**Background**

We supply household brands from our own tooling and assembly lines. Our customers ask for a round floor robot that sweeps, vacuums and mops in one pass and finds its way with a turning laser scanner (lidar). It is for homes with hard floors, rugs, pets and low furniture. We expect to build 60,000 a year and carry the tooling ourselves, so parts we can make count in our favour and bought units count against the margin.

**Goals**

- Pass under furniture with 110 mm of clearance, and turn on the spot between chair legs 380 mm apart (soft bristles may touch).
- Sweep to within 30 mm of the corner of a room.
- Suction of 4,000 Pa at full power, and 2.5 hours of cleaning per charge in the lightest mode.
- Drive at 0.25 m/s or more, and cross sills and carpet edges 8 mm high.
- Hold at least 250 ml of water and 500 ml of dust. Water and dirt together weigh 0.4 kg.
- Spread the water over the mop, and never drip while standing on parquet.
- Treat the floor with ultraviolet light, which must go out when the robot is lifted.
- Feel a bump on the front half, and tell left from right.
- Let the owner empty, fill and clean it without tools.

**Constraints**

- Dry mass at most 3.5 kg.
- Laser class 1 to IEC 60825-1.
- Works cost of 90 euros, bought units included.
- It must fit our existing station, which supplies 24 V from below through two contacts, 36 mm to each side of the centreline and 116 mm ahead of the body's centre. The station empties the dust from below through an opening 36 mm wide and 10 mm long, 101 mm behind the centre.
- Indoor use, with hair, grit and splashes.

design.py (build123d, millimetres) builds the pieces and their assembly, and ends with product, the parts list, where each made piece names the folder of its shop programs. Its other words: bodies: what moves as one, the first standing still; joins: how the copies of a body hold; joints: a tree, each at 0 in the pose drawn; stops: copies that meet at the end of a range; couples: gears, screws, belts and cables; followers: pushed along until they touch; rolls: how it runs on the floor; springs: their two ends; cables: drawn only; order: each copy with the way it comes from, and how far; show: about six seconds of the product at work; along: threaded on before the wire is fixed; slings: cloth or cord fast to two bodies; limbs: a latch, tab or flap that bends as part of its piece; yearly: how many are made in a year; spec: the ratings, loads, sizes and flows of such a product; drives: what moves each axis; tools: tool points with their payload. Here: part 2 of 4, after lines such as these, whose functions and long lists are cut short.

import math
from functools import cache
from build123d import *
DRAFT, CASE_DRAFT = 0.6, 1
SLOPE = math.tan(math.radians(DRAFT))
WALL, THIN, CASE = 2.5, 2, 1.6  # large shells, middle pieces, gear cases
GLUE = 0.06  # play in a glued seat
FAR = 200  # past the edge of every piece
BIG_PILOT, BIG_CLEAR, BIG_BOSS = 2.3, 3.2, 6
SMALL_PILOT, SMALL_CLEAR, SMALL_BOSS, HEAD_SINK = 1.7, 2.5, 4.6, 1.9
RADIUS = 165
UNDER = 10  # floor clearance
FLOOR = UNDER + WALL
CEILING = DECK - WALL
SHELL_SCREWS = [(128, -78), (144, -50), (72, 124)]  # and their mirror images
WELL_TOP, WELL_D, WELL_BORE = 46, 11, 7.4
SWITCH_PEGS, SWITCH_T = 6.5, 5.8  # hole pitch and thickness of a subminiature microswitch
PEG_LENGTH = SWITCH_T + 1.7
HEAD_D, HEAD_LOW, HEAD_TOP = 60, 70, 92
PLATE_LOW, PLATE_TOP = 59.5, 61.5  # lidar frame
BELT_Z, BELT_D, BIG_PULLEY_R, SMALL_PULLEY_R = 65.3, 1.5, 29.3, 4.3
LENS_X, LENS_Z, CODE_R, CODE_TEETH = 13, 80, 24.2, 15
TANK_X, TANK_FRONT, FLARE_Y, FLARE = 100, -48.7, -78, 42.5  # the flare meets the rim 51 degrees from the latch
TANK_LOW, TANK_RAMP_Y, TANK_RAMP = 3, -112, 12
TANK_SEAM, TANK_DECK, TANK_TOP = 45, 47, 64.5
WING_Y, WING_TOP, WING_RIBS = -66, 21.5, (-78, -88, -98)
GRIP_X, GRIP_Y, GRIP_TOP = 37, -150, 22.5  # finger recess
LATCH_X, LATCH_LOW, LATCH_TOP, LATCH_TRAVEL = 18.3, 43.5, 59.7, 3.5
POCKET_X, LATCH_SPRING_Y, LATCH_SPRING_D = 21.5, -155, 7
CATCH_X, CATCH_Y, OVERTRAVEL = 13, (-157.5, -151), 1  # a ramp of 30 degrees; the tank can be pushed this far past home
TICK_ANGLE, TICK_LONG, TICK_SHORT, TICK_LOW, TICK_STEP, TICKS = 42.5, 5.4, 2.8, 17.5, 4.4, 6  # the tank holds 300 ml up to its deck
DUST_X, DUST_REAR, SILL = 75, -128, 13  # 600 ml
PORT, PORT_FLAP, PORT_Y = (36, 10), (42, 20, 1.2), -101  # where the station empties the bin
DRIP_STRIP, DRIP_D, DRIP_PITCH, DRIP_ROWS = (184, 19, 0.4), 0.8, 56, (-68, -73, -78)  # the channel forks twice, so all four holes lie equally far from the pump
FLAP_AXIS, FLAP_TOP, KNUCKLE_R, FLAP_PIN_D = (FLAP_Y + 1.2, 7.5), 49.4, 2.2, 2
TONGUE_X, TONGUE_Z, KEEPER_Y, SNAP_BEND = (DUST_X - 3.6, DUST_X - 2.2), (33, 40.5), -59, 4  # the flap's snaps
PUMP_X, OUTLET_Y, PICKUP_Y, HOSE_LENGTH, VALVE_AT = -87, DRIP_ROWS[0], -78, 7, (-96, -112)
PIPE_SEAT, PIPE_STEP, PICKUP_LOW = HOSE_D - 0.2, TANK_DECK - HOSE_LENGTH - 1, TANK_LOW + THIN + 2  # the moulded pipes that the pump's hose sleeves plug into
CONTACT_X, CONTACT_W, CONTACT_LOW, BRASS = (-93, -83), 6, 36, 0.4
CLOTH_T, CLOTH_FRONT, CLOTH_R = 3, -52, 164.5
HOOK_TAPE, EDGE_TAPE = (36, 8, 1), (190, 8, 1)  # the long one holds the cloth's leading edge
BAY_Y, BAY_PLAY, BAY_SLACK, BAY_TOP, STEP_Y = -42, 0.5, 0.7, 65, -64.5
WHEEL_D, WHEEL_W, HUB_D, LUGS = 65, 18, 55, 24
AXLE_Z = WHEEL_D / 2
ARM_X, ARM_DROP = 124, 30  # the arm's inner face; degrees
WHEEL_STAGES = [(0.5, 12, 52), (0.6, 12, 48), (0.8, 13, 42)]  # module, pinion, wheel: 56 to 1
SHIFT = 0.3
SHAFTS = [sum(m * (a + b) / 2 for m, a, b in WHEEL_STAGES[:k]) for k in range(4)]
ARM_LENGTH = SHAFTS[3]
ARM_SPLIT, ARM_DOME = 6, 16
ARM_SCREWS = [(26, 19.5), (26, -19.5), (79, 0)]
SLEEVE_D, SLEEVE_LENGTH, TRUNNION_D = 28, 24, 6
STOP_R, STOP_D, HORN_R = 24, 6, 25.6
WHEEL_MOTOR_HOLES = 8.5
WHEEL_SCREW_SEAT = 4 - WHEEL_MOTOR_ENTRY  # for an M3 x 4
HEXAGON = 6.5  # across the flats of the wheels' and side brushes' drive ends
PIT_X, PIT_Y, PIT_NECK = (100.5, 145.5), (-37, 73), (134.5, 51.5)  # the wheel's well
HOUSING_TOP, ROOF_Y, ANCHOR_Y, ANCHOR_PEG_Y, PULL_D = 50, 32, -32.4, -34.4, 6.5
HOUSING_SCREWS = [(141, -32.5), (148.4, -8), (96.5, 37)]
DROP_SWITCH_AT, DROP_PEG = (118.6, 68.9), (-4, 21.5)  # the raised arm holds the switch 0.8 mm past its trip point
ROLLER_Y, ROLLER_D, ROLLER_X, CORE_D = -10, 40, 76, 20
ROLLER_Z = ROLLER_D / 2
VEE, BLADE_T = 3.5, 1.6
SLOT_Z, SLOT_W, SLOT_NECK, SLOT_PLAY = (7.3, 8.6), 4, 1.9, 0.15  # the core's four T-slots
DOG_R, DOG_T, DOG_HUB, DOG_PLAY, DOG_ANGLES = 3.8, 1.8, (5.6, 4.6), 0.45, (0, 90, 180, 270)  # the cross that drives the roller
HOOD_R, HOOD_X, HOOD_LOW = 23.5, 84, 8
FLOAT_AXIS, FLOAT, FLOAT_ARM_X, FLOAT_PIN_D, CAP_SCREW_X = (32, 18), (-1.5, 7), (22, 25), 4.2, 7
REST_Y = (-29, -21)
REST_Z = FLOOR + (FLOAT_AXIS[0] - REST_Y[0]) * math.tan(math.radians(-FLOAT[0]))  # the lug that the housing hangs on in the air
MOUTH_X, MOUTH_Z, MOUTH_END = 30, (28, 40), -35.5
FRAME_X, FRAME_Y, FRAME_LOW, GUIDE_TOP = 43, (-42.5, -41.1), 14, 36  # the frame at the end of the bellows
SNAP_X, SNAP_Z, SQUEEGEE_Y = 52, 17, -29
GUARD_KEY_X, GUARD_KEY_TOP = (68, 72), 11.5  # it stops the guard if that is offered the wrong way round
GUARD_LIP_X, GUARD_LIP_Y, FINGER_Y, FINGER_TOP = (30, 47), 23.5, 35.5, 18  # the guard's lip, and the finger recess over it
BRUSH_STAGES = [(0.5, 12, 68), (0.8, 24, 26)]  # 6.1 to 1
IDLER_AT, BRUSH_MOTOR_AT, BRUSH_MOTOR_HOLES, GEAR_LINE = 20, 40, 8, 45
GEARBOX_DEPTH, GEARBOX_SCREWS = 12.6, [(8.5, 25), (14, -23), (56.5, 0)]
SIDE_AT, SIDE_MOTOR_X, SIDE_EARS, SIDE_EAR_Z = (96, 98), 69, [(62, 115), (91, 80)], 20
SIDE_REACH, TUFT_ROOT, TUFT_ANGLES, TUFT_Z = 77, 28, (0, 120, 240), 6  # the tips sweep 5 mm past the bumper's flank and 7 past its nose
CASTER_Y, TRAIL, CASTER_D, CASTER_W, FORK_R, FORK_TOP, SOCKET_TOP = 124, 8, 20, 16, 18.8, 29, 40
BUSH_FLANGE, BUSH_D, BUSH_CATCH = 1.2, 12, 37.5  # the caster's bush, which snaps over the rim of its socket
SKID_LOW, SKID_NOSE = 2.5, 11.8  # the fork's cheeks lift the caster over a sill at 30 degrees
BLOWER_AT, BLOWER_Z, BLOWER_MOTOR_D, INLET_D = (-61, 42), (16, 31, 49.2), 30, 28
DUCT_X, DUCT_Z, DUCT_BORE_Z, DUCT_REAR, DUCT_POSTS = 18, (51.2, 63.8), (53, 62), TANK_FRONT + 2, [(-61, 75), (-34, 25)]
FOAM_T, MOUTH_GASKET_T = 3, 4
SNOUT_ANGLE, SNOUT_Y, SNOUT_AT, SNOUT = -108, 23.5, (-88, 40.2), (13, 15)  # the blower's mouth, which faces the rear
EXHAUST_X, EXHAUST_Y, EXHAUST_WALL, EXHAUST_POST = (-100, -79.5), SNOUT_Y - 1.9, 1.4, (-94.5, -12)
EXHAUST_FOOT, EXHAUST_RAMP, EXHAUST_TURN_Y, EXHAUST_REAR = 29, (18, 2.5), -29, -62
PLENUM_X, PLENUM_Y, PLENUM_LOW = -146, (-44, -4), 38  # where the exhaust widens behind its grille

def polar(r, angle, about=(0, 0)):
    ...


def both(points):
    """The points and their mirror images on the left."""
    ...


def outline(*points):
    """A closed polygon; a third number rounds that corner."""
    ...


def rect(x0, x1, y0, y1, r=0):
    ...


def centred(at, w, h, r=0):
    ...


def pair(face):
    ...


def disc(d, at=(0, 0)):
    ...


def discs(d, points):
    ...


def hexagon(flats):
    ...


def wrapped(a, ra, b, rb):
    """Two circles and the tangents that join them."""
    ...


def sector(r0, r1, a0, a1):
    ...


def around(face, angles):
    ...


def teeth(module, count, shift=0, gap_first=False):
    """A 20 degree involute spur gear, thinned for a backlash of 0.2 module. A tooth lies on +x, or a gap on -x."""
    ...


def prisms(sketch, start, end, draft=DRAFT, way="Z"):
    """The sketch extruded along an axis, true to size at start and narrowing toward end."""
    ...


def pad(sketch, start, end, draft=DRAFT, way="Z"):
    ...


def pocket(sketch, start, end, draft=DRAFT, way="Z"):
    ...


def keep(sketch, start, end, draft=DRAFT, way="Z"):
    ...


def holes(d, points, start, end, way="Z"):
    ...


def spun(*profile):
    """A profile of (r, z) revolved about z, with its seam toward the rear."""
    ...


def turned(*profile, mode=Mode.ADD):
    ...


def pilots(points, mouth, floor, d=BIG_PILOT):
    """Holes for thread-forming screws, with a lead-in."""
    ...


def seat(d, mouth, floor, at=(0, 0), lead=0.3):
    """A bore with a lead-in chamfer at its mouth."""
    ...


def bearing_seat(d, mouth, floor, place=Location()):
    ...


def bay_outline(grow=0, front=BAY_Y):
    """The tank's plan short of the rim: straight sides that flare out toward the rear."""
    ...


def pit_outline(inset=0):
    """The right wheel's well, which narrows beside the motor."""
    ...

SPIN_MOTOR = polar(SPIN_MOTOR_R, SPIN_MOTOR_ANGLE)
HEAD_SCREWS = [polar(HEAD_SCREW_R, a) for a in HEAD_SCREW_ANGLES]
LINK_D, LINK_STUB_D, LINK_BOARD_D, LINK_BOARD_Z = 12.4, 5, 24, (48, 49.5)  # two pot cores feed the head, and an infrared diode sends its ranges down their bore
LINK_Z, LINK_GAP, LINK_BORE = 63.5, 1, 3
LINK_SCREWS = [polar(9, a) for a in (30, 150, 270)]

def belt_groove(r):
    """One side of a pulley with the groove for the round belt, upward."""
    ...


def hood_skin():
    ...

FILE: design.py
def make_lidar_hood():
    with BuildPart() as hood:
        add(hood_skin())
        turned((0, HEAD_LOW), (HEAD_D / 2 - CASE, HEAD_LOW), (HEAD_D / 2 - CASE - 0.25, HEAD_TOP - CASE, 0.8), (0, HEAD_TOP - CASE), mode=Mode.SUBTRACT)
        pad(discs(8.2, HEAD_SCREWS), HEAD_TOP - 1, HEAD_LOW + THIN)
        pocket(discs(5.4, HEAD_SCREWS), HEAD_TOP, HEAD_LOW + THIN + 1.5)
        holes(SMALL_CLEAR, HEAD_SCREWS, HEAD_LOW, HEAD_TOP)
        pocket(pair(rect(LENS_X - 5, LENS_X + 5, 15, 35)), HEAD_LOW, LENS_Z + 5)  # laser and receiver
    return hood.part


def make_ranging_core():
    with BuildPart() as core:
        pad(disc(46).cut(disc(9), *discs(SMALL_CLEAR, HEAD_SCREWS)), HEAD_LOW, HEAD_LOW + THIN, 0)
        pad(pair(rect(LENS_X - 6, LENS_X + 5, -2, 14, 1)), HEAD_LOW + THIN, LENS_Z + 6, 0)
        pad(discs(8, both([(LENS_X, LENS_Z)])), 14, 22, 0, "Y")
    return core.part


def make_lidar_pulley():
    with BuildPart() as pulley:
        rim, low, top = SMALL_PULLEY_R + 1.2, BELT_Z - 2, BELT_Z + 2
        turned((0.97, low + 0.3), (1.27, low), (rim, low), *belt_groove(SMALL_PULLEY_R), (rim, top), (0.97, top))
    return pulley.part


def make_lidar_belt():
    with BuildPart() as belt:
        track = Pos(0, 0, BELT_Z) * wrapped((0, 0), BIG_PULLEY_R + BELT_D / 2, SPIN_MOTOR, SMALL_PULLEY_R + BELT_D / 2).outer_wire()
        with BuildSketch(Plane(track @ 0, z_dir=track % 0)):
            Circle(BELT_D / 2)
        sweep(path=track)
    return belt.part


def make_link_transmitter():
    (low, high), board, top = LINK_BOARD_Z, LINK_BOARD_D / 2, LINK_Z - LINK_GAP
    with BuildPart() as stator:
        turned((0, low), (board, low), (board, high), (LINK_D / 2, high), (LINK_D / 2, top), (LINK_BORE / 2, top), (LINK_BORE / 2, top - 3), (0, top - 3))
        holes(SMALL_CLEAR, LINK_SCREWS, low, high)
    return stator.part


def make_link_receiver():
    web = HEAD_LOW - THIN
    with BuildPart() as core:
        turned((0, LINK_Z + 2), (LINK_BORE / 2, LINK_Z + 2), (LINK_BORE / 2, LINK_Z), (LINK_D / 2, LINK_Z), (LINK_D / 2, web), (LINK_STUB_D / 2, web), (LINK_STUB_D / 2, HEAD_LOW), (0, HEAD_LOW))
    return core.part


def make_interrupter():
    with BuildPart() as fork:
        pad(centred((0, 0), 4, 4), PLATE_LOW - 1, PLATE_TOP, 0)
        pad(centred((0, 0), 5, 5.2), PLATE_TOP, HEAD_LOW - 3, 0)
        pocket(centred((0, 0), 6, 2.6), PLATE_TOP + 2.5, HEAD_LOW, 0)
    return fork.part


# ---------------------------------------------------------------- wheel arms: z along the pivot and outward, x toward the wheel

GEAR_PIN_D, PIN_GRIP, PIN_FEET, IDLER_FOOT = 2, 0.02, (-0.5, 0.9), 0.9  # the pins stand in blind holes
HORN_Z = ARM_SPLIT + CASE / 2
OUTPUT_TEETH = (10.6, ARM_DOME - 0.6)


def arm_outline(inset=0):
    return wrapped((0, 0), 14.6 - inset, (ARM_LENGTH, 0), 20.6 - inset)


def dome_outline(inset=0):
    front = wrapped((SHAFTS[1], 0), 7 - inset, (SHAFTS[2], 0), 17.4 - inset) & rect(0, SHAFTS[2], -FAR, FAR)
    return front.fuse(wrapped((SHAFTS[2], 0), 17.4 - inset, (ARM_LENGTH, 0), 20 - inset))


def arm_ears():
    """The lugs for the cover's screws, which join the wall at their full width."""
    r = SMALL_BOSS / 2 + 0.4
    return [wrapped(at, r, polar(3, inward, at), r) for at, inward in zip(ARM_SCREWS, (-90, 90, 180))]


def make_arm_case():
    pins = [(s, 0) for s in SHAFTS[1:3]]
    with BuildPart() as case:
        pad([arm_outline(), *arm_ears()], ARM_SPLIT, 0, CASE_DRAFT)
        turned((12.6, -SLEEVE_LENGTH), (SLEEVE_D / 2 - 0.4, -SLEEVE_LENGTH), (SLEEVE_D / 2 - 0.06, 0.4 - SLEEVE_LENGTH), (SLEEVE_D / 2, 3 - SLEEVE_LENGTH), (SLEEVE_D / 2 + 0.25, 3 - SLEEVE_LENGTH), (14.48, 0), (12.3, 0))
        pad(disc(20, (ARM_LENGTH, 0)), 0, -6.4)
        pocket(arm_outline(CASE), ARM_SPLIT, CASE, CASE_DRAFT)
        pad(disc(5, pins[0]), CASE, 2, 0)
        pad(discs(6.2, [(0, WHEEL_MOTOR_HOLES), (0, -WHEEL_MOTOR_HOLES)]), CASE, WHEEL_SCREW_SEAT, 0)
        pad(disc(5.6, pins[1]), CASE, ARM_SPLIT - 0.2)
        pad(disc(5, pins[0]), 0, -1.6, 0)
        for at, foot, mouth in zip(pins, PIN_FEET, (2, ARM_SPLIT - 0.2)):
            seat(GEAR_PIN_D - PIN_GRIP, mouth, foot, at)
        bearing_seat(16, -6.4, 0, Pos(ARM_LENGTH, 0))  # 688 bearing, pressed in and kept by a ring
        holes(13, [(ARM_LENGTH, 0)], 0, CASE)
        holes(6.5, [(0, 0)], 0, CASE)  # the 370 motor's face: pilot 6.4, two M3 at 17
        holes(3.2, [(0, WHEEL_MOTOR_HOLES), (0, -WHEEL_MOTOR_HOLES)], 0, WHEEL_SCREW_SEAT)
        pilots(ARM_SCREWS, ARM_SPLIT, 0, SMALL_PILOT)
    return case.part


def make_left_arm_cover():
    plate, top = ARM_SPLIT + CASE, ARM_DOME + CASE
    with BuildPart() as cover:
        pad([arm_outline(), *arm_ears()], ARM_SPLIT, plate, CASE_DRAFT)
        # the horn, with a notch for the spring's hook and a peg that presses the drop switch while the wheel is raised
        pad(outline((-7, 10), (8, 10), (2, HORN_R - 4), (2, HORN_R + 3.5, 1), (-3, HORN_R + 3.5, 1), (-3, HORN_R + 1.5), (-1.5, HORN_R), (-7, HORN_R - 3.5)), ARM_SPLIT, plate, 0)
        pad(disc(3, DROP_PEG), ARM_SPLIT, -0.7)
        pad(dome_outline(), plate, top, CASE_DRAFT)
        pocket(dome_outline(CASE), ARM_SPLIT, ARM_DOME, CASE_DRAFT)
        pad(arm_outline(CASE + 0.15).cut(arm_outline(CASE + 1.1)) & rect(-FAR, 6, -FAR, FAR), ARM_SPLIT, ARM_SPLIT - 1, 0)  # locating lip
        turned((1.4, plate), (4.5, plate), (4.5, plate + 0.3), (TRUNNION_D / 2, plate + 0.3), (TRUNNION_D / 2 - 0.05, plate + 3), (TRUNNION_D / 2 - 0.4, plate + 3.4), (1.5, plate + 3.4))
        pad(disc(STOP_D, (STOP_R, 0)).cut(disc(2.8, (STOP_R, 0))), top, top + 3.8)
        pad(disc(4.8, (SHAFTS[1], 0)), ARM_DOME + 1, 10.6, 1.5)
        pad(disc(5, (SHAFTS[2], 0)), top + 0.6, ARM_DOME - 0.2, 0)
        pad(disc(12.4, (ARM_LENGTH, 0)), ARM_DOME - 0.4, top + 1, 0)
        seat(GEAR_PIN_D + 0.05, 10.6, ARM_DOME + PIN_FEET[0] + 0.2, (SHAFTS[1], 0))
        seat(GEAR_PIN_D + 0.05, ARM_DOME - 0.2, ARM_DOME + PIN_FEET[1] + 0.2, (SHAFTS[2], 0))
        seat(9.2, ARM_DOME - 0.4, top + 1, (ARM_LENGTH, 0))
        holes(SMALL_CLEAR, ARM_SCREWS, ARM_SPLIT - 1, plate)
    return cover.part


def make_right_arm_cover():
    with BuildPart() as cover:
        add(mirror(make_left_arm_cover(), Plane.XZ, Mode.PRIVATE))
    return cover.part


def motor_pinion(stage, bore, length):
    with BuildPart() as pinion:
        extrude(teeth(stage[0], stage[1], SHIFT), length, dir=(0, 0, 1))
        seat(bore - 0.06, 0, length, lead=0.2)  # pressed on the motor's knurled shaft
    return pinion.part


def make_wheel_pinion():
    return motor_pinion(WHEEL_STAGES[0], 2, 3.6)


def cluster(first, second, wheel_width, length):
    """The wheel of one stage with the pinion of the next."""
    root = first[0] * (first[2] / 2 - 1.25 - SHIFT)
    with BuildPart() as gear:
        extrude(teeth(first[0], first[2], -SHIFT, True), wheel_width, dir=(0, 0, 1))
        pocket(disc(2 * root - 3.4).cut(disc(second[0] * (second[1] + 4))), wheel_width, 1.8, 0)
        extrude(Pos(0, 0, wheel_width) * teeth(second[0], second[1], SHIFT), length - wheel_width, dir=(0, 0, 1))
        seat(GEAR_PIN_D + 0.15, 0, length)
    return gear.part


def make_first_gear():
    return cluster(*WHEEL_STAGES[:2], 3.2, 8.2)


def make_second_gear():
    return cluster(*WHEEL_STAGES[1:], 4, 9.6)


def make_output_gear():
    module, _, count = WHEEL_STAGES[2]
    (low, high), end = OUTPUT_TEETH, ARM_DOME + CASE + 1
    with BuildPart() as gear:
        extrude(Pos(0, 0, low) * teeth(module, count, -SHIFT, True), high - low, dir=(0, 0, 1))
        pocket(disc(27).cut(disc(11)), high, low + 2, 0)
        turned((0, -5), (3.7, -5), (4.02, -4.6), (4.02, 0), (5, 0), (5.15, low), (5.15, high), (4.5, high), (4.5, end - 0.4), (4.1, end), (0, end))
        pad(hexagon(HEXAGON), -5, -13.7)  # short of the socket's floor: the screw draws the hub against the bearing
        pocket(disc(6), end, 2)
        pilots([(0, 0)], -13.7, 2)
    return gear.part


def make_wheel_hub():
    inner, outer, r = -2 - WHEEL_W, -2, HUB_D / 2
    with BuildPart() as hub:
        turned((3.3, inner), (r - 0.2, inner), (r, outer), (r - 1.8, outer), (r - 2, inner + THIN), (12.4, inner + THIN), (12.2, outer), (10.7, outer), (10.5, inner + THIN), (5.4, inner + THIN), (5.2, -5), (BIG_CLEAR / 2, -5), (BIG_CLEAR / 2, -16), (3.2, -16))
        pad(around(rect(12, r - 1, -0.75, 0.75), range(0, 360, 60)), inner + 1, outer - 4)
        pocket(hexagon(HEXAGON + 0.1), -5, -14)
    return hub.part


def make_tyre():
    inner, outer, r, carcass = -2 - WHEEL_W, -2, HUB_D / 2, WHEEL_D / 2 - 2
    middle, step = (inner + outer) / 2, 360 / LUGS
    with BuildPart() as tyre:
        turned((r - 0.2, inner), (carcass - 0.1, inner), (carcass, middle), (carcass - 0.1, outer), (r, outer))
        for edge in (inner + 0.5, outer - 0.5):  # the gaps run right across, and hook a sill's edge
            pad([sector(carcass - 1, WHEEL_D / 2, k * step - 4.5, k * step + 4.5) for k in range(LUGS)], middle, edge)
    return tyre.part


def make_right_wheel_housing():
    roof = HOUSING_TOP - THIN
    spring_x, spring_z = ARM_X + HORN_Z, AXLE_Z + HORN_R
    with BuildPart() as housing:
        pad(pit_outline(0.2), AXLE_Z, HOUSING_TOP)
        pad([wrapped(at, 3.5, (min(max(at[0], PIT_X[0] + 1.5), PIT_X[1] - 1.5), at[1] + 0.1), 3.5) for at in HOUSING_SCREWS], AXLE_Z, AXLE_Z + THIN, 0)
        corner = rect(HOUSING_SCREWS[0][0] - 4, FAR, -FAR, HOUSING_SCREWS[0][1] + 4)
        pocket(pit_outline(THIN + 0.1).cut(corner.moved(Pos(-THIN, THIN))), AXLE_Z, roof)
        pocket(corner, AXLE_Z + THIN, HOUSING_TOP, -DRAFT)
        pocket(pit_outline(THIN + 0.3).cut(corner.moved(Pos(-THIN - 0.2, THIN + 0.2))).cut(rect(0, ARM_X - 1, ROOF_Y, FAR), rect(0, FAR, ARM_LENGTH + 8.5, FAR)), roof, HOUSING_TOP, 0)
        holes(BIG_CLEAR, HOUSING_SCREWS, AXLE_Z, AXLE_Z + THIN)
        # upper saddles and the arm's upper stop
        holes(SLEEVE_D + 0.3, [(ARM_LENGTH, AXLE_Z)], PIT_X[0] - 1, PIT_X[0] + 3, "X")
        holes(TRUNNION_D + 0.3, [(ARM_LENGTH, AXLE_Z)], PIT_NECK[0] - 3, PIT_NECK[0] + 1, "X")
        holes(STOP_D + 0.4, [(ARM_LENGTH - STOP_R, AXLE_Z - 0.2)], PIT_X[1] - 3, PIT_X[1] + 1, "X")
        # the spring's anchor and the drop switch's pegs
        for end in (roof - 10, spring_z - 2):
            pad(rect(spring_x - 3, spring_x + 3, PIT_Y[0] + 0.4, ANCHOR_Y), roof, end)
        pad(disc(3.7, (spring_x, ANCHOR_PEG_Y)), spring_z - 3, spring_z + 4)
        pad(discs(2, [(DROP_SWITCH_AT[0] + x, DROP_SWITCH_AT[1]) for x in (SWITCH_PEGS / 2, -SWITCH_PEGS / 2)]), HOUSING_TOP, HOUSING_TOP + PEG_LENGTH, 0)
    return housing.part


def make_left_wheel_housing():
    with BuildPart() as housing:
        add(mirror(make_right_wheel_housing(), Plane.YZ, Mode.PRIVATE))
    return housing.part


# ---------------------------------------------------------------- caster, about its swivel

CASTER_PIN_D, CASTER_PIN_LENGTH, FORK_PLATE = 2.5, 22, 22


def make_caster_fork():
    axle, x = (-TRAIL, CASTER_D / 2), CASTER_W / 2 + 0.4
    with BuildPart() as fork:
        turned((0, FORK_TOP - BUSH_FLANGE), (4, FORK_TOP - BUSH_FLANGE), (4.1, FORK_PLATE + THIN), (FORK_R - 0.15, FORK_PLATE + THIN, 2), (FORK_R, 13), (FORK_R - 1.6, 13), (FORK_R - 1.75, FORK_PLATE), (0, FORK_PLATE))
        pocket(rect(-x, x, -FAR, -10), 13, FORK_PLATE - 2)
        with BuildPart(mode=Mode.PRIVATE) as cheeks:
            pad(pair(rect(x, x + 2.6, -14, 14.5)), FORK_PLATE + 1, SKID_LOW - 1)
            keep(outline((-14.5, FORK_PLATE + 1), (-12.5, SKID_LOW, 6), (-1, SKID_LOW, 6), (15, SKID_NOSE), (15, FORK_PLATE + 1)), -FAR, FAR, 0, "X")
        add(cheeks.part)
        holes(CASTER_PIN_D - 0.06, [axle], -FAR, FAR, "X")
        seat(3.95, FORK_PLATE, FORK_TOP)
    return fork.part


def make_caster_roller():
    w, r, bore = CASTER_W / 2, CASTER_D / 2, CASTER_PIN_D / 2 + 0.1
    with BuildPart() as roller:
        with BuildSketch(Plane.XZ):
            with BuildLine():
                ThreePointArc((r - 1.5, -w), (r, 0), (r - 1.5, w))
                Polyline((r - 1.5, w), (r - 3, w), (r - 3.1, 1), (3.1, 1), (3, w), (bore, w), (bore, -w), (3, -w), (3.1, -1), (r - 3.1, -1), (r - 3, -w), (r - 1.5, -w))
            make_face()
        revolve(axis=Axis.Z)
    return roller.part


STEM_D, STEM_GROOVE = 4, (SOCKET_TOP + 0.2, SOCKET_TOP + 0.85)  # groove for a DIN 6799 3.2 clip
STEM_HEAD, STEM_END = (7, 1.5), SOCKET_TOP + 2.5


def make_caster_stem():
    r, head = STEM_D / 2, STEM_HEAD[0] / 2
    with BuildPart() as stem:
        turned((0, FORK_PLATE - STEM_HEAD[1]), (head, FORK_PLATE - STEM_HEAD[1], 0.4), (head, FORK_PLATE), (r, FORK_PLATE), (r, STEM_GROOVE[0]), (1.6, STEM_GROOVE[0]), (1.6, STEM_GROOVE[1]), (r, STEM_GROOVE[1]), (r, STEM_END - 0.4), (r - 0.4, STEM_END), (0, STEM_END))
    return stem.part


def make_caster_bush():
    """Stays on the stem; its four fingers snap into the chassis, and four ribs keep it upright there."""
    low, r = FORK_TOP - BUSH_FLANGE, BUSH_D / 2
    with BuildPart() as bush:
        turned((r - 1.1, low), (r, low), (r, BUSH_CATCH - 0.05), (r + 0.5, BUSH_CATCH + 0.45), (r + 0.5, BUSH_CATCH + 0.7), (r - 0.6, BUSH_CATCH + 2.1), (r - 1.1, BUSH_CATCH + 2.1))
        pocket([sector(r - 2, r + 2, a + 25, a + 65) for a in range(0, 360, 90)], FORK_TOP, SOCKET_TOP, 0)
        turned((2.1, low), (8, low), (8, FORK_TOP), (3.4, FORK_TOP), (3.4, SOCKET_TOP), (2.1, SOCKET_TOP))
        pad(around(rect(3, r - 0.05, -0.8, 0.8), range(45, 360, 90)), FORK_TOP - 0.5, BUSH_CATCH - 1, 0)
    return bush.part


# ---------------------------------------------------------------- side brushes, about their axis

SIDE_HUB = (4, 5.5, 8.5)  # underside, socket floor, top
SIDE_CATCH = 11.5  # the shoulder in the shaft's bore that the hub snaps behind
SHORT_TUFT_ANGLE = 60


def make_side_brush_hub():
    low, floor, top = SIDE_HUB
    with BuildPart() as hub:
        pad(disc(13), low, top)
        pad(around(rect(0, TUFT_ROOT, -3, 3, 1), TUFT_ANGLES) + around(rect(0, 13, -3, 3, 1), [SHORT_TUFT_ANGLE]), low, top)
        pocket(around(rect(7, TUFT_ROOT + 1, -1.5, 1.5), (*TUFT_ANGLES, SHORT_TUFT_ANGLE)), top, TUFT_Z, 0)
        pocket(hexagon(HEXAGON + 0.1), top, floor, 0)
        # a split peg with barbs, which a pull of the hand cams together
        turned((0, low + 0.5), (2, low + 0.5), (2, SIDE_CATCH - 0.1), (2.35, SIDE_CATCH + 0.25), (2.35, SIDE_CATCH + 0.6), (1.6, SIDE_CATCH + 2.1), (0, SIDE_CATCH + 2.1))
        pocket(centred((0, 0), 5, 1), SIDE_CATCH + 3, floor, 0)
    return hub.part


def tuft(root_end, reach, tip_z, spread):
    """A bundle of bristles, clinched at its root and fanned toward its tips."""
    with BuildPart() as bundle:
        pad(rect(7, root_end + 2, -1.48, 1.48), TUFT_Z, TUFT_Z + 2.4, 0)
        for k in (-1, 0, 1):
            start, end = Vector(root_end + 1, k * 0.95, TUFT_Z + 1.2), Vector(*polar(reach, k * spread), tip_z)
            add(Solid.make_cone(0.45, 0.8, (end - start).length, Plane(start, z_dir=end - start)))
    return bundle.part


def make_long_tuft():
    return tuft(TUFT_ROOT, SIDE_REACH, 0.85, 3.5)


def make_short_tuft():
    return tuft(13, 28, UNDER - 1.2, 5)


def make_side_gearmotor():
    """The right one, in place: a flat gearbox with its motor on top."""
    motor = (SIDE_MOTOR_X, SIDE_AT[1])
    with BuildPart() as unit:
        pad(wrapped(SIDE_AT, 12.5, motor, 13), FLOOR + 3, 27, 0)
        pad([wrapped(ear, 3.5, near, 5).cut(disc(SMALL_CLEAR, ear)) for ear, near in zip(SIDE_EARS, (motor, SIDE_AT))], SIDE_EAR_Z, SIDE_EAR_Z + THIN, 0)
        pad(disc(12.6, SIDE_AT), UNDER + 0.5, FLOOR + 3, 0)
        pad(disc(24.4, motor), 27, 45, 0)
        pad(disc(6.5, motor), 45, 46, 0)
        holes(8.1, [SIDE_AT], UNDER, 22)
    return unit.part


def make_left_side_gearmotor():
    with BuildPart() as unit:
        add(mirror(make_side_gearmotor(), Plane.YZ, Mode.PRIVATE))
    return unit.part


def make_side_shaft():
    with BuildPart() as shaft:
        pad(disc(8), SIDE_HUB[2] + 0.5, 22, 0)
        pad(hexagon(HEXAGON), SIDE_HUB[1], SIDE_HUB[2] + 0.5, 0)
        holes(4.3, [(0, 0)], SIDE_HUB[1], SIDE_CATCH)
        holes(5, [(0, 0)], SIDE_CATCH, 22)
    return shaft.part


# ---------------------------------------------------------------- main brush

ROLLER_AXIS = (ROLLER_Y, ROLLER_Z)
GEARBOX = Plane((HOOD_X, *ROLLER_AXIS), x_dir=(0, *polar(1, GEAR_LINE)), z_dir=(1, 0, 0))
GEARBOX_LUGS = [tuple(GEARBOX.from_local_coords((*at, 0)))[1:] for at in GEARBOX_SCREWS[:2]]
IDLE_CAP_X, IDLE_CAP_W = (-HOOD_X, -ROLLER_X - 2.4), 14
LUG_DEPTH, BRUSH_TEETH = 7, (2, 7)


def arch(r):
    """The roller's room seen from the side: a half round on walls that spread for the draft."""
    foot = r + (ROLLER_Z - HOOD_LOW + 1) * SLOPE
    left, right = polar(r, 180 - DRAFT, ROLLER_AXIS), polar(r, DRAFT, ROLLER_AXIS)
    return Face(Wire([Edge.make_three_point_arc(left, (ROLLER_Y, ROLLER_Z + r), right), *Wire.make_polygon([right, (ROLLER_Y + foot, HOOD_LOW), (ROLLER_Y - foot, HOOD_LOW), left], close=False).edges()]))


def mouth_outline(grow=0):
    return rect(-MOUTH_X - grow, MOUTH_X + grow, MOUTH_Z[0] - grow, MOUTH_Z[1] + grow, 2.5 + grow)


@cache
def brush_housing_skin():
    with BuildPart() as skin:
        pad(arch(HOOD_R), -HOOD_X - 1, HOOD_X, 0, "X")
        keep(rect(-HOOD_X, FAR, -FAR, FAR), HOOD_LOW, CEILING)
    return skin.part


def make_brush_housing():
    rise = math.dist(ROLLER_AXIS, FLOAT_AXIS) * math.sin(math.atan2(ROLLER_Z - FLOAT_AXIS[1], FLOAT_AXIS[0] - ROLLER_Y) + math.radians(FLOAT[1]))
    front, rear = ROLLER_Y + HOOD_R, ROLLER_Y - HOOD_R
    with BuildPart() as housing:
        add(brush_housing_skin())
        pad(mouth_outline(THIN), ROLLER_Y, MOUTH_END, way="Y")
        # the arms it floats on, the rib that stops it above and the lug that stops it below
        with BuildPart(mode=Mode.PRIVATE) as arms:
            pad(pair(rect(*FLOAT_ARM_X, ROLLER_Y, FAR)), HOOD_LOW, CEILING)
            keep(wrapped(FLOAT_AXIS, 3.5, (front - 8, FLOAT_AXIS[1] + 6), 9.5).fuse(outline((front - 1, HOOD_LOW), (front + 1, HOOD_LOW), (front + 5.5, FLOAT_AXIS[1] - 2), (front - 1, FLOAT_AXIS[1] - 2))), -FAR, FAR, 0, "X")
        add(arms.part)
        pad(disc(FLOAT_PIN_D, FLOAT_AXIS), FLOAT_ARM_X[0] - 4.5, FLOAT_ARM_X[0] + 1, 0, "X")
        pad(disc(FLOAT_PIN_D, FLOAT_AXIS), 4.5 - FLOAT_ARM_X[0], -FLOAT_ARM_X[0] - 1, 0, "X")
        pad(disc(2 * (DUCT_Z[0] - FLOAT_AXIS[1] - rise), ROLLER_AXIS) & rect(ROLLER_Y - 9, ROLLER_Y + 5, ROLLER_Z + 15, FAR), BLOWER_AT[0] - 0.8, BLOWER_AT[0] + 0.8, 0, "X")
        pad(rect(-HOOD_X - 8, 1 - HOOD_X, *REST_Y), REST_Z, REST_Z + WALL, 0)
        # lugs for the gearbox, and catches for the guard
        for y, z in GEARBOX_LUGS:
            pad(rect(HOOD_X - LUG_DEPTH, HOOD_X + 1, min(y - 2.6, front - 1), y + 2.6), max(z - 12, HOOD_LOW), z + 2.6)
        pocket(rect(HOOD_X, FAR, -FAR, FAR), 0, CEILING, 0)
        pad([centred((x, y), 10, 3) for x in (SNAP_X, -SNAP_X) for y in (front - 0.3, rear + 0.3)], HOOD_LOW, SNAP_Z)
        with BuildPart(mode=Mode.PRIVATE) as room:
            pad(arch(HOOD_R - THIN), -HOOD_X, HOOD_X, 0, "X")
            keep(rect(THIN - HOOD_X, HOOD_X - THIN + 0.2, -FAR, FAR), HOOD_LOW, CEILING)
        add(room.part, mode=Mode.SUBTRACT)
        pocket(mouth_outline(), MOUTH_END, ROLLER_Y, way="Y")
        pocket(rect(GUARD_KEY_X[0] - 0.3, GUARD_KEY_X[1] + 0.3, front - 4, front + 1), HOOD_LOW, GUARD_KEY_TOP + 0.3)
        pocket(idle_cap_outline(0.15), -HOOD_X - 1, -HOOD_X + 3, 0, "X")
        holes(20.3, [ROLLER_AXIS], HOOD_X - 3, HOOD_X, "X")
        holes(SMALL_PILOT, GEARBOX_LUGS, HOOD_X - LUG_DEPTH + 1.2, HOOD_X, "X")
    return housing.part


def idle_cap_outline(grow=0):
    r = IDLE_CAP_W / 2 + grow
    return wrapped(ROLLER_AXIS, r, (ROLLER_Y, -10), r + 0.8) & rect(-FAR, FAR, HOOD_LOW - grow, FAR)


def make_idle_cap():
    """Slides up into the housing's left wall and carries the 684 bearing."""
    outer, inner = IDLE_CAP_X
    with BuildPart() as cap:
        pad(idle_cap_outline(), outer, outer + 2.3, 0, "X")
        pad(idle_cap_outline(1.6) & rect(-FAR, FAR, HOOD_LOW, FAR), outer + 2.3, outer + 3.9, 0, "X")
        pad(disc(13, ROLLER_AXIS), outer + 3.9, inner, 0, "X")
        bearing_seat(9, 0, -4, Pos(inner, *ROLLER_AXIS) * Rot(0, 90, 0))
        holes(7, [ROLLER_AXIS], inner - 4.5, inner, "X")
    return cap.part


def make_pivot_cap():
    with BuildPart() as cap:
        pad(centred((0, 0), 2 * FLOAT_ARM_X[0] - 1, 9, 2), 0, THIN, 0)
        holes(SMALL_CLEAR, both([(CAP_SCREW_X, 0)]), 0, THIN)
    return cap.part


def make_brush_guard():
    front, rear = ROLLER_Y + HOOD_R, ROLLER_Y - HOOD_R
    with BuildPart() as guard:
        pad(outline((rear - 3.4, HOOD_LOW), (front + 3.4, HOOD_LOW), (front + 3.4, HOOD_LOW - 0.8), (front - 1, HOOD_LOW - 2.5), (rear - 2, HOOD_LOW - 2.5), (rear - 3.4, HOOD_LOW - 1.2)), -HOOD_X, HOOD_X - 0.3, 0, "X")
        pad(outline((front - 1, HOOD_LOW), (GUARD_LIP_Y, HOOD_LOW), (GUARD_LIP_Y, HOOD_LOW - 1.2), (front - 1, HOOD_LOW - 2.5)), *GUARD_LIP_X, 0, "X")
        pad(rect(*GUARD_KEY_X, front - 1.7, front), HOOD_LOW, GUARD_KEY_TOP)
        pocket(rect(-ROLLER_X - 2.2, ROLLER_X + 2.2, ROLLER_Y - 17, ROLLER_Y + 17, 2), HOOD_LOW, 0, 0)
        pocket(rect(-ROLLER_X, ROLLER_X, SQUEEGEE_Y - 1.5, SQUEEGEE_Y), HOOD_LOW, 0, 0)
        pad([rect(x, x + 1.6, y - 3, y + 3) for x in (THIN - HOOD_X + 0.2, HOOD_X - THIN - 1.6) for y in (ROLLER_Y - 15, ROLLER_Y + 15)], HOOD_LOW, HOOD_LOW + 2.5)  # pilots between the housing's end walls
        for x in (SNAP_X, -SNAP_X):
            for y, out in ((front + 1.3, 1), (rear - 1.3, -1)):
                pocket(rect(x - 4, x + 4, y - out * 1.1, y), HOOD_LOW, 0, 0)
                hook = [(0, HOOD_LOW - 1), (1.4, HOOD_LOW - 1), (1.2, SNAP_Z + 3.4), (0.4, SNAP_Z + 3.4), (-0.7, SNAP_Z + 1.1), (-0.7, SNAP_Z + 0.55), (-0.1, SNAP_Z - 0.05)]  # a ramp of 45 degrees lets it go
                add(prisms(outline(*[(y + out * u, z) for u, z in hook]), -FAR, FAR, 0, "X")[0] & prisms(centred((x, y), 8, 6), HOOD_LOW - 1, CEILING)[0])
    return guard.part


SQUEEGEE = (2 * ROLLER_X, 7.5, 1.5)


def make_squeegee():
    with BuildPart() as blade:
        Box(*SQUEEGEE, align=(Align.CENTER, Align.MIN, Align.MIN))
    return blade.part


# y, and how far outside the mouth: one deep fold in a 30 Shore A grade, which resists with 2 N a mm at the roller, and less once it rolls
BELLOWS_OUTSIDE = [(MOUTH_END + 2.3, 2.4), (MOUTH_END + 0.3, 2.4), (MOUTH_END - 1.7, 10.4), (MOUTH_END - 3.3, 10.4), (FRAME_Y[1], 3.8)]
BELLOWS_INSIDE = [(MOUTH_END + 2.3, 1.6), (MOUTH_END - 0.3, 1.6), (MOUTH_END - 2.3, 9.6), (MOUTH_END - 2.7, 9.6), (FRAME_Y[1] + 0.8, 3.6)]


def round_mouth(sections):
    return Solid.make_loft([Plane.XZ.offset(-y) * mouth_outline(grow).outer_wire() for y, grow in sections], ruled=True)


def make_bellows():
    with BuildPart() as bellows:
        add(round_mouth(BELLOWS_OUTSIDE))
        add(round_mouth(BELLOWS_INSIDE), mode=Mode.SUBTRACT)
        pocket(mouth_outline(), FRAME_Y[1], MOUTH_END, 0, "Y")
    return bellows.part


FRAME_RIB_Z = FLAP_TOP + 1.5


def make_bellows_frame():
    """Slides down two grooves in the bulkhead; the top shell holds its post down."""
    rear, front = FRAME_Y
    neck, top = MOUTH_X + 7.6, FRAME_RIB_Z + 1.5
    side = [(FRAME_X, FRAME_LOW, 1), (FRAME_X, GUIDE_TOP + 4), (neck, GUIDE_TOP + 9), (neck, top), (7, top, 2), (5, CEILING - 0.2, 1)]
    with BuildPart() as frame:
        pad(outline(*side, *[(-p[0], *p[1:]) for p in side[::-1]]), front, rear, 0, "Y")
        pad(rect(-neck, neck, FRAME_RIB_Z, top), rear, TANK_FRONT + OVERTRAVEL, way="Y")  # the tank's stop
        pocket(mouth_outline(), front, rear, 0, "Y")
    return frame.part


def make_mouth_gasket():
    with BuildPart() as gasket:
        extrude(Pos(0, -sum(MOUTH_Z) / 2) * mouth_outline(2.5).cut(mouth_outline()), MOUTH_GASKET_T, dir=(0, 0, 1))
    return gasket.part


def vee(x):
    """How far a blade's or bristle row's tip leans at x: a flat V whose ends lead, and gather the dirt to the mouth."""
    return VEE * (2 * abs(x) / ROLLER_X - 1)


def tee(play, top):
    """A T-slot seen from the core's end, or with play the foot that slides into it."""
    side = [(SLOT_W / 2 - play, SLOT_Z[0] + play / 2), (SLOT_W / 2 - play, SLOT_Z[1] - play / 2), (SLOT_NECK / 2 - play, SLOT_Z[1] - play / 2), (SLOT_NECK / 2 - play, top)]
    return outline(*side, *[(-y, z) for y, z in side[::-1]])


CORE_BORE, PLUG_DEPTH, BLADE_ROOT = 12, 7, CORE_D / 2 + 0.3
KEY_R, KEY_W, KEY_ANGLES = 7.8, 3.6, [GEAR_LINE + a for a in DOG_ANGLES]


def core_section():
    return disc(CORE_D).cut(disc(CORE_BORE), *around(rect(0, KEY_R, -KEY_W / 2, KEY_W / 2), KEY_ANGLES), *around(tee(0, CORE_D), range(0, 360, 90))).face()


def make_roller_core():
    """Blades and bristle rows slide in from one end, and the plugs' flanges shut them in."""
    with BuildPart() as core:
        pad(core_section(), -ROLLER_X, ROLLER_X, 0, "X")
    return core.part


def roller_plug():
    """z = 0 is the core's end."""
    turned((0, -PLUG_DEPTH), (CORE_BORE / 2 - 0.5, -PLUG_DEPTH), (CORE_BORE / 2 - 0.1, 0.5 - PLUG_DEPTH), ((CORE_BORE - GLUE) / 2, 0), (11, 0), (11, 1.8), (0, 1.8))
    pad(around(rect(0, KEY_R - 0.1, 0.1 - KEY_W / 2, KEY_W / 2 - 0.1), KEY_ANGLES), 0, 1 - PLUG_DEPTH)


def make_drive_plug():
    with BuildPart() as plug:
        roller_plug()
        pocket([disc(DOG_HUB[0] + 0.1), *around(rect(0, DOG_R + 0.7, -DOG_T / 2 - DOG_PLAY, DOG_T / 2 + DOG_PLAY), KEY_ANGLES)], 1.8, -PLUG_DEPTH)
    return plug.part


def make_idle_plug():
    with BuildPart() as plug:
        roller_plug()
        turned((0, 1.8), (2.6, 1.8), (2.6, 2.4), (2.02, 2.4), (2.02, 6), (1.7, 6.4), (0, 6.4))
        pocket(disc(8), -PLUG_DEPTH, 0)
    return plug.part


def blade_sweep(front, back):
    """What lies between two faces that are straight at the core and lean out into the V."""
    xs = (-ROLLER_X, 0, ROLLER_X)
    rims = [[*[(x, lean * vee(x) + back, z) for x in xs], *[(x, lean * vee(x) + front, z) for x in xs[::-1]]] for lean, z in ((0, BLADE_ROOT), (1, ROLLER_D / 2 + 0.3))]
    return Solid.make_loft([Wire.make_polygon(rim) for rim in rims], ruled=True)


def make_roller_blade():
    with BuildPart() as blade:
        pad(tee(SLOT_PLAY, BLADE_ROOT), -ROLLER_X, ROLLER_X, 0, "X")
        add(blade_sweep(BLADE_T / 2, -BLADE_T / 2))
        keep(disc(ROLLER_D), -FAR, FAR, 0, "X")
    return blade.part


def make_bristle_row():
    with BuildPart() as row:
        pad(tee(SLOT_PLAY, BLADE_ROOT + 0.7), -ROLLER_X, ROLLER_X, 0, "X")
        tufts = [(Vector(x, 0, BLADE_ROOT), Vector(0, vee(x), math.sqrt((ROLLER_D / 2 - 0.4) ** 2 - vee(x) ** 2) - BLADE_ROOT)) for x in range(-72, 73, 6)]
        add([Solid.make_cone(0.7, 1.8, way.length, Plane(root, z_dir=way)) for root, way in tufts])
    return row.part


def gearbox_outline(inset=0):
    idler = (IDLER_AT, 0)
    return wrapped((0, 0), 13.4 - inset, idler, 19.8 - inset).fuse(wrapped(idler, 19.8 - inset, (BRUSH_MOTOR_AT, 0), 14.6 - inset))


def gearbox_ears():
    return [wrapped(at, 2.8, (at[0] + (IDLER_AT - at[0]) / 4, at[1] * 0.7), 3) for at in GEARBOX_SCREWS]


def make_brush_gear_case():
    with BuildPart() as case:
        pad(gearbox_outline(), GEARBOX_DEPTH, 0)
        pad(discs(5.2, GEARBOX_SCREWS), GEARBOX_DEPTH, 0)
        pad([wrapped(at, 1, (IDLER_AT, 0), 1) for at in GEARBOX_SCREWS[:2]], GEARBOX_DEPTH, 0)
        pad(disc(20), 0, -5)
        pocket(gearbox_outline(CASE), GEARBOX_DEPTH, CASE)
        pad(disc(4.6, (IDLER_AT, 0)), CASE, 4, 0)
        seat(GEAR_PIN_D - PIN_GRIP, 4, IDLER_FOOT, (IDLER_AT, 0))
        bearing_seat(16, -5, 0)  # 688 bearing, pressed in
        holes(13, [(0, 0)], 0, CASE)
        holes(10.1, [(BRUSH_MOTOR_AT, 0)], 0, CASE)  # the 385 motor's face: pilot 10, two M2.5 at 16
        holes(2.7, [(BRUSH_MOTOR_AT, y) for y in (BRUSH_MOTOR_HOLES, -BRUSH_MOTOR_HOLES)], 0, CASE)
        pocket(discs(SMALL_CLEAR + 0.2, GEARBOX_SCREWS[:2]), GEARBOX_DEPTH, 0)
        pilots(GEARBOX_SCREWS[2:], GEARBOX_DEPTH, CASE, SMALL_PILOT)
    return case.part


def make_brush_gear_cover():
    top = GEARBOX_DEPTH + CASE
    with BuildPart() as cover:
        pad([gearbox_outline(), *gearbox_ears()], GEARBOX_DEPTH, top, 0)
        pad(gearbox_outline(CASE + 0.15).cut(gearbox_outline(CASE + 1.15)), GEARBOX_DEPTH, GEARBOX_DEPTH - 0.9, 0)
        pad([disc(7), disc(5, (IDLER_AT, 0))], GEARBOX_DEPTH, GEARBOX_DEPTH - 1.3, 0)
        seat(4.2, GEARBOX_DEPTH - 1.3, top)
        seat(GEAR_PIN_D + 0.05, GEARBOX_DEPTH - 1.3, top - 1.1, (IDLER_AT, 0))
        holes(SMALL_CLEAR, GEARBOX_SCREWS, GEARBOX_DEPTH, top)
    return cover.part


def make_brush_pinion():
    return motor_pinion(BRUSH_STAGES[0], 2.3, 4.2)

def make_brush_idler():
    (m1, _, wheel), (m2, pinion, _) = BRUSH_STAGES
    with BuildPart() as gear:
        extrude(Pos(0, 0, 7.6) * teeth(m1, wheel, -SHIFT, True), 3.5, dir=(0, 0, 1))
        extrude(Pos(0, 0, 2) * teeth(m2, pinion), 5.6, dir=(0, 0, 1))
        pocket(disc(13), 2, 8.6)
        pad(disc(5.6), 8.6, 4.2)
        seat(GEAR_PIN_D + 0.15, 4.2, 11.1)
    return gear.part


def make_brush_gear():
    (module, _, count), (low, high) = BRUSH_STAGES[1], BRUSH_TEETH
    with BuildPart() as gear:
        extrude(Pos(0, 0, low) * teeth(module, count, 0, True), high - low, dir=(0, 0, 1))
        pocket(disc(14.5).cut(disc(7)), high, low + 2, 0)
        turned((0, -5.6), (3.7, -5.6), (4.02, -5.2), (4.02, 0), (5, 0), (5, 2), (2, 2), (2, GEARBOX_DEPTH + 1), (1.7, GEARBOX_DEPTH + 1.4), (0, GEARBOX_DEPTH + 1.4))
        turned((0, -11), (DOG_HUB[1] / 2, -11), (DOG_HUB[0] / 2, -5.6), (0, -5.6))  # the cone centres the roller, and lets it tilt off
        pad(around(rect(0, DOG_R, -DOG_T / 2, DOG_T / 2), DOG_ANGLES), -5, -11)
        pocket(disc(2.6), -11, 5.2)
    return gear.part


# ---------------------------------------------------------------- air


def duct_bore():
    return centred((BLOWER_AT[0], sum(DUCT_BORE_Z) / 2), 2 * DUCT_X - 3, DUCT_BORE_Z[1] - DUCT_BORE_Z[0], 2)


def duct_plan(r):
    x, y = BLOWER_AT
    return (wrapped((x, -FAR), r, (x, y), r) & rect(-FAR, FAR, DUCT_REAR - 1, FAR)).face()


def duct_room():
    with BuildPart() as room:
        pad(duct_bore(), DUCT_REAR, BLOWER_AT[1] + DUCT_X, way="Y")
        keep(duct_plan(DUCT_X - 1.4).moved(Pos(0, -0.6)), *DUCT_Z, 0)
    return room.part


def make_duct():
    with BuildPart() as duct:
        pad(duct_plan(DUCT_X), *DUCT_Z)
        for end in (DUCT_Z[0] - 0.9, DUCT_Z[1] + 0.9):
            pad(centred((BLOWER_AT[0], DUCT_REAR), 2 * DUCT_X + 2.4, 2 * THIN), DUCT_Z[0], end)  # the flange
        keep(rect(-FAR, FAR, DUCT_REAR, FAR), 0, CEILING, 0)
        pad([wrapped(at, 3.7, BLOWER_AT, 9) for at in DUCT_POSTS], DUCT_Z[0], DUCT_Z[0] + THIN, 0)
        add(duct_room(), mode=Mode.SUBTRACT)
        holes(INLET_D - 1, [BLOWER_AT], DUCT_Z[0], sum(DUCT_Z) / 2)
        holes(SMALL_CLEAR, DUCT_POSTS, DUCT_Z[0], DUCT_Z[0] + THIN)
    return duct.part


def gasket_outline():
    return centred((0, 0), 2 * DUCT_X + 2, 14, 3).cut(centred((0, 0), 2 * DUCT_X - 3, 9, 2))


def make_duct_gasket():
    with BuildPart() as gasket:
        extrude(gasket_outline(), FOAM_T, dir=(0, 0, 1))
    return gasket.part


def make_blower_seal():
    with BuildPart() as ring:
        extrude(disc(INLET_D + 7).cut(disc(INLET_D)), FOAM_T, dir=(0, 0, 1))
    return ring.part


MUFFLER, MUFFLER_X = (22, 14, 4), -127  # two pads line the exhaust duct


def exhaust_body(inset=0):
    """The exhaust's way: up over the brush housing, round behind the left wheel, and forward again into a plenum behind the grille."""
    (x0, x1), (foot, crest), bay = EXHAUST_X, EXHAUST_RAMP, TANK_FRONT + OVERTRAVEL + 0.7
    plan = outline((x1, EXHAUST_Y), (x0, EXHAUST_Y), (x0, EXHAUST_TURN_Y), (-118, EXHAUST_TURN_Y), (-126, PIT_Y[0] - 1), (PLENUM_X, PIT_Y[0] - 1), (PLENUM_X, PLENUM_Y[1]), (-FAR, PLENUM_Y[1]),
                   (-FAR, EXHAUST_REAR), (-114, EXHAUST_REAR), (-TANK_X - 3.6, bay), (-88, bay), (x1, bay + 9))
    with BuildPart() as body:
        pad(rect(x0 + inset, x1 - inset, 0, EXHAUST_Y - inset), CEILING, EXHAUST_FOOT + inset)
        add(Pos(0, 1.25 * inset) * prisms(outline((foot, EXHAUST_FOOT), (crest, DUCT_Z[0]), (crest, CEILING), (-FAR, CEILING), (-FAR, 0), (foot, 0)), -FAR, 0, 0, "X")[0], mode=Mode.SUBTRACT)
        pad(Face(plan.outer_wire().offset_2d(-inset, Kind.INTERSECTION)) if inset else plan, CEILING, DUCT_Z[0] + inset)
        pad(rect(inset - FAR, PLENUM_X - inset, PLENUM_Y[0] + inset, PLENUM_Y[1] - inset), CEILING, PLENUM_LOW + inset)
    return body.part


def make_exhaust_duct():
    """A trough, which the top shell's ceiling and left wall close."""
    boss = (-SHELL_SCREWS[1][0], SHELL_SCREWS[1][1])
    with BuildPart() as duct:
        add(exhaust_body())
        add(exhaust_body(EXHAUST_WALL), mode=Mode.SUBTRACT)
        keep(disc(2 * (RADIUS - WALL - 0.3)), EXHAUST_FOOT - 1, CEILING)
        pocket(centred(SNOUT_AT, *SNOUT, 1), EXHAUST_Y + 1, EXHAUST_Y - 2.2, 0, "Y")
        pad(disc(WELL_D - 0.6, boss), DUCT_Z[0], WELL_TOP)  # a foot on the screw well, round the shell's boss
        pocket(disc(BIG_BOSS + 1.4, boss), WELL_TOP, DUCT_Z[1])
        holes(SMALL_CLEAR, [EXHAUST_POST], DUCT_Z[0], DUCT_Z[1])
        pad(centred((sum(CONTACT_X) / 2, BAY_Y + 1.5), 8, EXHAUST_WALL), DUCT_Z[0], CONTACT_LOW + 8.1)  # holds the contact block down
    return duct.part


def make_exhaust_gasket():
    with BuildPart() as gasket:
        extrude(centred((0, 0), SNOUT[0] + 5, SNOUT[1] + 5, 2).cut(centred((0, 0), *SNOUT, 1)), FOAM_T, dir=(0, 0, 1))
    return gasket.part


def make_muffler():
    with BuildPart() as foam:
        extrude(centred((0, 0), *MUFFLER[:2], 2), MUFFLER[2], dir=(0, 0, 1))
    return foam.part


def make_blower_cradle():
    r = BLOWER_MOTOR_D / 2
    with BuildPart() as cradle:
        turned((r - 4, FLOOR), (r + 2.55, FLOOR), (r + 2.7, 27), (r + 0.5, 27), (r - 0.3, 26), (r - 0.3, BLOWER_Z[0]), (r - 4, BLOWER_Z[0]))
    return cradle.part


def make_blower():
    low, scroll, top = BLOWER_Z
    end, mouth = SNOUT_Y - BLOWER_AT[1], (SNOUT_AT[0] - BLOWER_AT[0], SNOUT_AT[1])
    plan = lambda wall: [disc(51 - 2 * wall, (-1, -2)).rotate(Axis.Z, SNOUT_ANGLE), rect(0, 45, wall - 27.5, -11.5 - wall).rotate(Axis.Z, SNOUT_ANGLE) & rect(-FAR, FAR, end, FAR)]
    with BuildPart() as blower:
        pad(plan(0), scroll, top, 0)
        pad(centred(mouth, SNOUT[0] + 6, SNOUT[1] + 6, 2), end, end + 1.5, 0, "Y")
        pad(disc(BLOWER_MOTOR_D), low, scroll, 0)
        pocket(plan(1.3), scroll + 1.5, top - 1.5, 0)
        holes(INLET_D - 2, [(0, 0)], top - 2, top)
        holes(3.05, [(0, 0)], low + 3, scroll + 2)
    return blower.part


def make_impeller():
    low, scroll, top = BLOWER_Z
    with BuildPart() as impeller:
        pad(disc(3), low + 3, scroll + 6, 0)
        pad(disc(43), scroll + 2.2, scroll + 3.4, 0)
        pad(around(outline((9, 0), (16, -6), (17.4, -12.4), (16.6, -12.6), (15.3, -6.4), (8.5, -0.6)), range(0, 360, 40)), scroll + 3.4, top - 2.2, 0)
    return impeller.part


# ---------------------------------------------------------------- tank

RAMP = Pos(0, TANK_RAMP_Y, TANK_LOW) * Rot(-TANK_RAMP, 0, 0)  # the underside behind the knee
HOOK_TAPES = [Pos(x, -72, TANK_LOW) for x in (117, -117)] + [RAMP * Pos(x, -22, 0) for x in (50, -50)]
TANK_BOSS_TOP = TANK_TOP - 3.6
EDGE_TAPE_AT = Pos(0, CLOTH_FRONT - EDGE_TAPE[1] / 2 - 0.5, TANK_LOW)
PLUG_FLOOR, PORT_SEAT = TANK_TOP - 1.5, TANK_LOW + PORT_FLAP[2] + 0.1
NECK_SEAL_T, NECK_TOP = 2, PLUG_FLOOR - THIN - 1.4
DRIP_Y, DRIPS = DRIP_ROWS[1] + 0.5, [k * DRIP_PITCH for k in (-1.5, -0.5, 0.5, 1.5)]
HINGE_X = DUST_X + 4
TANK_WAIST = (TANK_SEAM - WING_TOP) * SLOPE  # the sides are widest at the wings' top


def tank_outline(inset=0):
    return (bay_outline(-inset, TANK_FRONT - inset) & disc(2 * (RADIUS - inset))).face()


def wing_outline(inset=0):
    """Both wings and what lies between them, short of the rim."""
    return outline((-140 + inset, WING_Y - inset, 5), (140 - inset, WING_Y - inset, 5), (150 - inset * 1.2, WING_Y - 12), (150, -FAR), (-150, -FAR), (-150 + inset * 1.2, WING_Y - 12))


def underside(lift=0):
    """All below the tank's floor, seen from the side."""
    far = polar(FAR, 180 - TANK_RAMP, (TANK_RAMP_Y, TANK_LOW + lift))
    return outline((0, -5), (0, TANK_LOW + lift), (TANK_RAMP_Y, TANK_LOW + lift), far, (far[0], -5))


def grip_outline(grow=0):
    return outline((-GRIP_X - 6 - grow, 0), (GRIP_X + 6 + grow, 0), (GRIP_X - 5 + grow, GRIP_TOP + grow, 5 + grow), (5 - GRIP_X - grow, GRIP_TOP + grow, 5 + grow))


def grip_recess(grow=0):
    return prisms(grip_outline(grow), -FAR, GRIP_Y + 5, 0, "Y")[0] & prisms(rect(-FAR, FAR, -FAR, GRIP_Y + grow), 0, TANK_SEAM)[0]


def dust_outline(grow=0):
    return outline((-DUST_X - grow, 0), (DUST_X + grow, 0), (DUST_X + grow, DUST_REAR - grow, 6 + grow), (-DUST_X - grow, DUST_REAR - grow, 6 + grow))


def latch_pocket(grow=0):
    return rect(-POCKET_X - grow, POCKET_X + grow, -FAR, GRIP_Y + grow)


def latch_window():
    return rect(-LATCH_X - 0.3, LATCH_X + 0.3, -FAR, GRIP_Y - 5)


def port_flap_outline(grow=0):
    return centred((0, PORT_Y + 2), PORT_FLAP[0] + 2 * grow, PORT_FLAP[1] + 2 * grow, 2 + grow)


def drip_channel():
    """From the pipe to the middle, then to each side, and from there to two holes each."""
    a, b, c = DRIP_ROWS
    runs = [(PUMP_X, 0, a, a), (0, 0, b, a), (-DRIP_PITCH, DRIP_PITCH, b, b)] + [run for x in (-DRIP_PITCH, DRIP_PITCH) for run in ((x, x, c, b), (x - DRIP_PITCH / 2, x + DRIP_PITCH / 2, c, c))]
    return [rect(x0 - 1.2, x1 + 1.2, y0 - 1.2, y1 + 1.2) for x0, x1, y0, y1 in runs]


@cache
def tank_skin():
    with BuildPart() as skin:
        for end in (TANK_SEAM, 0):
            pad(bay_outline(TANK_WAIST, TANK_FRONT), WING_TOP, end)
        pad(wing_outline(), WING_TOP, 0)
        add(spun((0, 0), (RADIUS - TANK_SEAM * SLOPE, 0), (RADIUS, TANK_SEAM), (0, TANK_SEAM)), mode=Mode.INTERSECT)
        pocket(underside(), -FAR, FAR, 0, "X")
    return skin.part


def make_tank_body():
    with BuildPart() as tank:
        add(tank_skin())
        with BuildPart(mode=Mode.PRIVATE) as rooms:
            pad(tank_outline(THIN).cut(dust_outline(THIN - 0.4), latch_pocket(THIN - 0.2)), TANK_SEAM, 0)  # water
            pad(dust_outline() & rect(-FAR, FAR, -FAR, TANK_FRONT - THIN), TANK_SEAM, 0)
            wings = (wing_outline(THIN) & disc(2 * (RADIUS - THIN - 0.3))).face().cut(bay_outline(TANK_WAIST + 0.1, 0), *[rect(-FAR, FAR, y - 0.6, y + 0.6) for y in WING_RIBS[:2]])
            pad([face for face in wings.faces() if face.area > 30], WING_TOP, 0)
            pocket(underside(THIN), -FAR, FAR, 0, "X")
            add(grip_recess(THIN), mode=Mode.SUBTRACT)
            pad(latch_pocket() & disc(2 * (RADIUS - THIN)), TANK_SEAM, GRIP_TOP + THIN)
        add(rooms.part, mode=Mode.SUBTRACT)
        add(grip_recess(), mode=Mode.SUBTRACT)
        pocket(latch_window(), TANK_SEAM, LATCH_LOW - LATCH_TRAVEL)
        pad(disc(4.2, (0, LATCH_SPRING_Y)), GRIP_TOP + 1, GRIP_TOP + 10)
        # the dust room's mouth, with the flap's lugs and the ribs that it snaps behind
        pocket(rect(-DUST_X, DUST_X, TANK_FRONT - 3, 0), TANK_SEAM, SILL)
        pad(pair(rect(TONGUE_X[1], DUST_X + 0.5, KEEPER_Y - 0.2, KEEPER_Y + 1.6)), TANK_LOW + 1, TANK_SEAM - 1, DRAFT / 2)
        pad(pair(rect(HINGE_X + 0.2, HINGE_X + 4.1, TANK_FRONT - 1, FLAP_AXIS[0] + KNUCKLE_R)), WING_TOP, FLAP_AXIS[1] - KNUCKLE_R)
        for side in (1, -1):
            holes(FLAP_PIN_D - 0.01, [FLAP_AXIS], side * HINGE_X, side * (HINGE_X + 5), "X")
        # the standpipe under the pump's outlet, and the channel that spreads its water over the cloth
        pad(disc(8, (PUMP_X, OUTLET_Y)), TANK_LOW + 1, TANK_SEAM)
        seat(PIPE_SEAT, TANK_SEAM, PIPE_STEP, (PUMP_X, OUTLET_Y), 0.4)
        pocket(disc(4, (PUMP_X, OUTLET_Y)), TANK_LOW, PIPE_STEP)
        pocket(centred((0, DRIP_Y), DRIP_STRIP[0] + 0.4, DRIP_STRIP[1] + 0.4, 1), TANK_LOW, TANK_LOW + DRIP_STRIP[2], 0)
        pocket(drip_channel(), TANK_LOW, TANK_LOW + 1.1, 0)
        # the emptying port, in a thickened patch of the floor, and the seats of the tapes
        pad(port_flap_outline(3), TANK_LOW + THIN - 0.1, PORT_SEAT + THIN, 0)
        pocket(port_flap_outline(0.5), TANK_LOW, PORT_SEAT, 0)
        pocket(centred((0, PORT_Y), *PORT, 2), PORT_SEAT, PORT_SEAT + THIN, 0)
        tapes = [(place, HOOK_TAPE) for place in HOOK_TAPES] + [(EDGE_TAPE_AT, EDGE_TAPE)]
        add([place * prisms(centred((0, 0), w + 0.6, h + 0.6), -1, t - 0.2, 0)[0] for place, (w, h, t) in tapes], mode=Mode.SUBTRACT)
        # level ticks
        for k in range(TICKS):
            z, start = TICK_LOW + k * TICK_STEP, 270 - TICK_ANGLE
            pocket(sector(RADIUS - (TANK_SEAM - z) * SLOPE - 0.2, RADIUS + 1, start, start + (TICK_LONG if k % 2 else TICK_SHORT)), z - 0.3, z + 0.3, 0)
    return tank.part
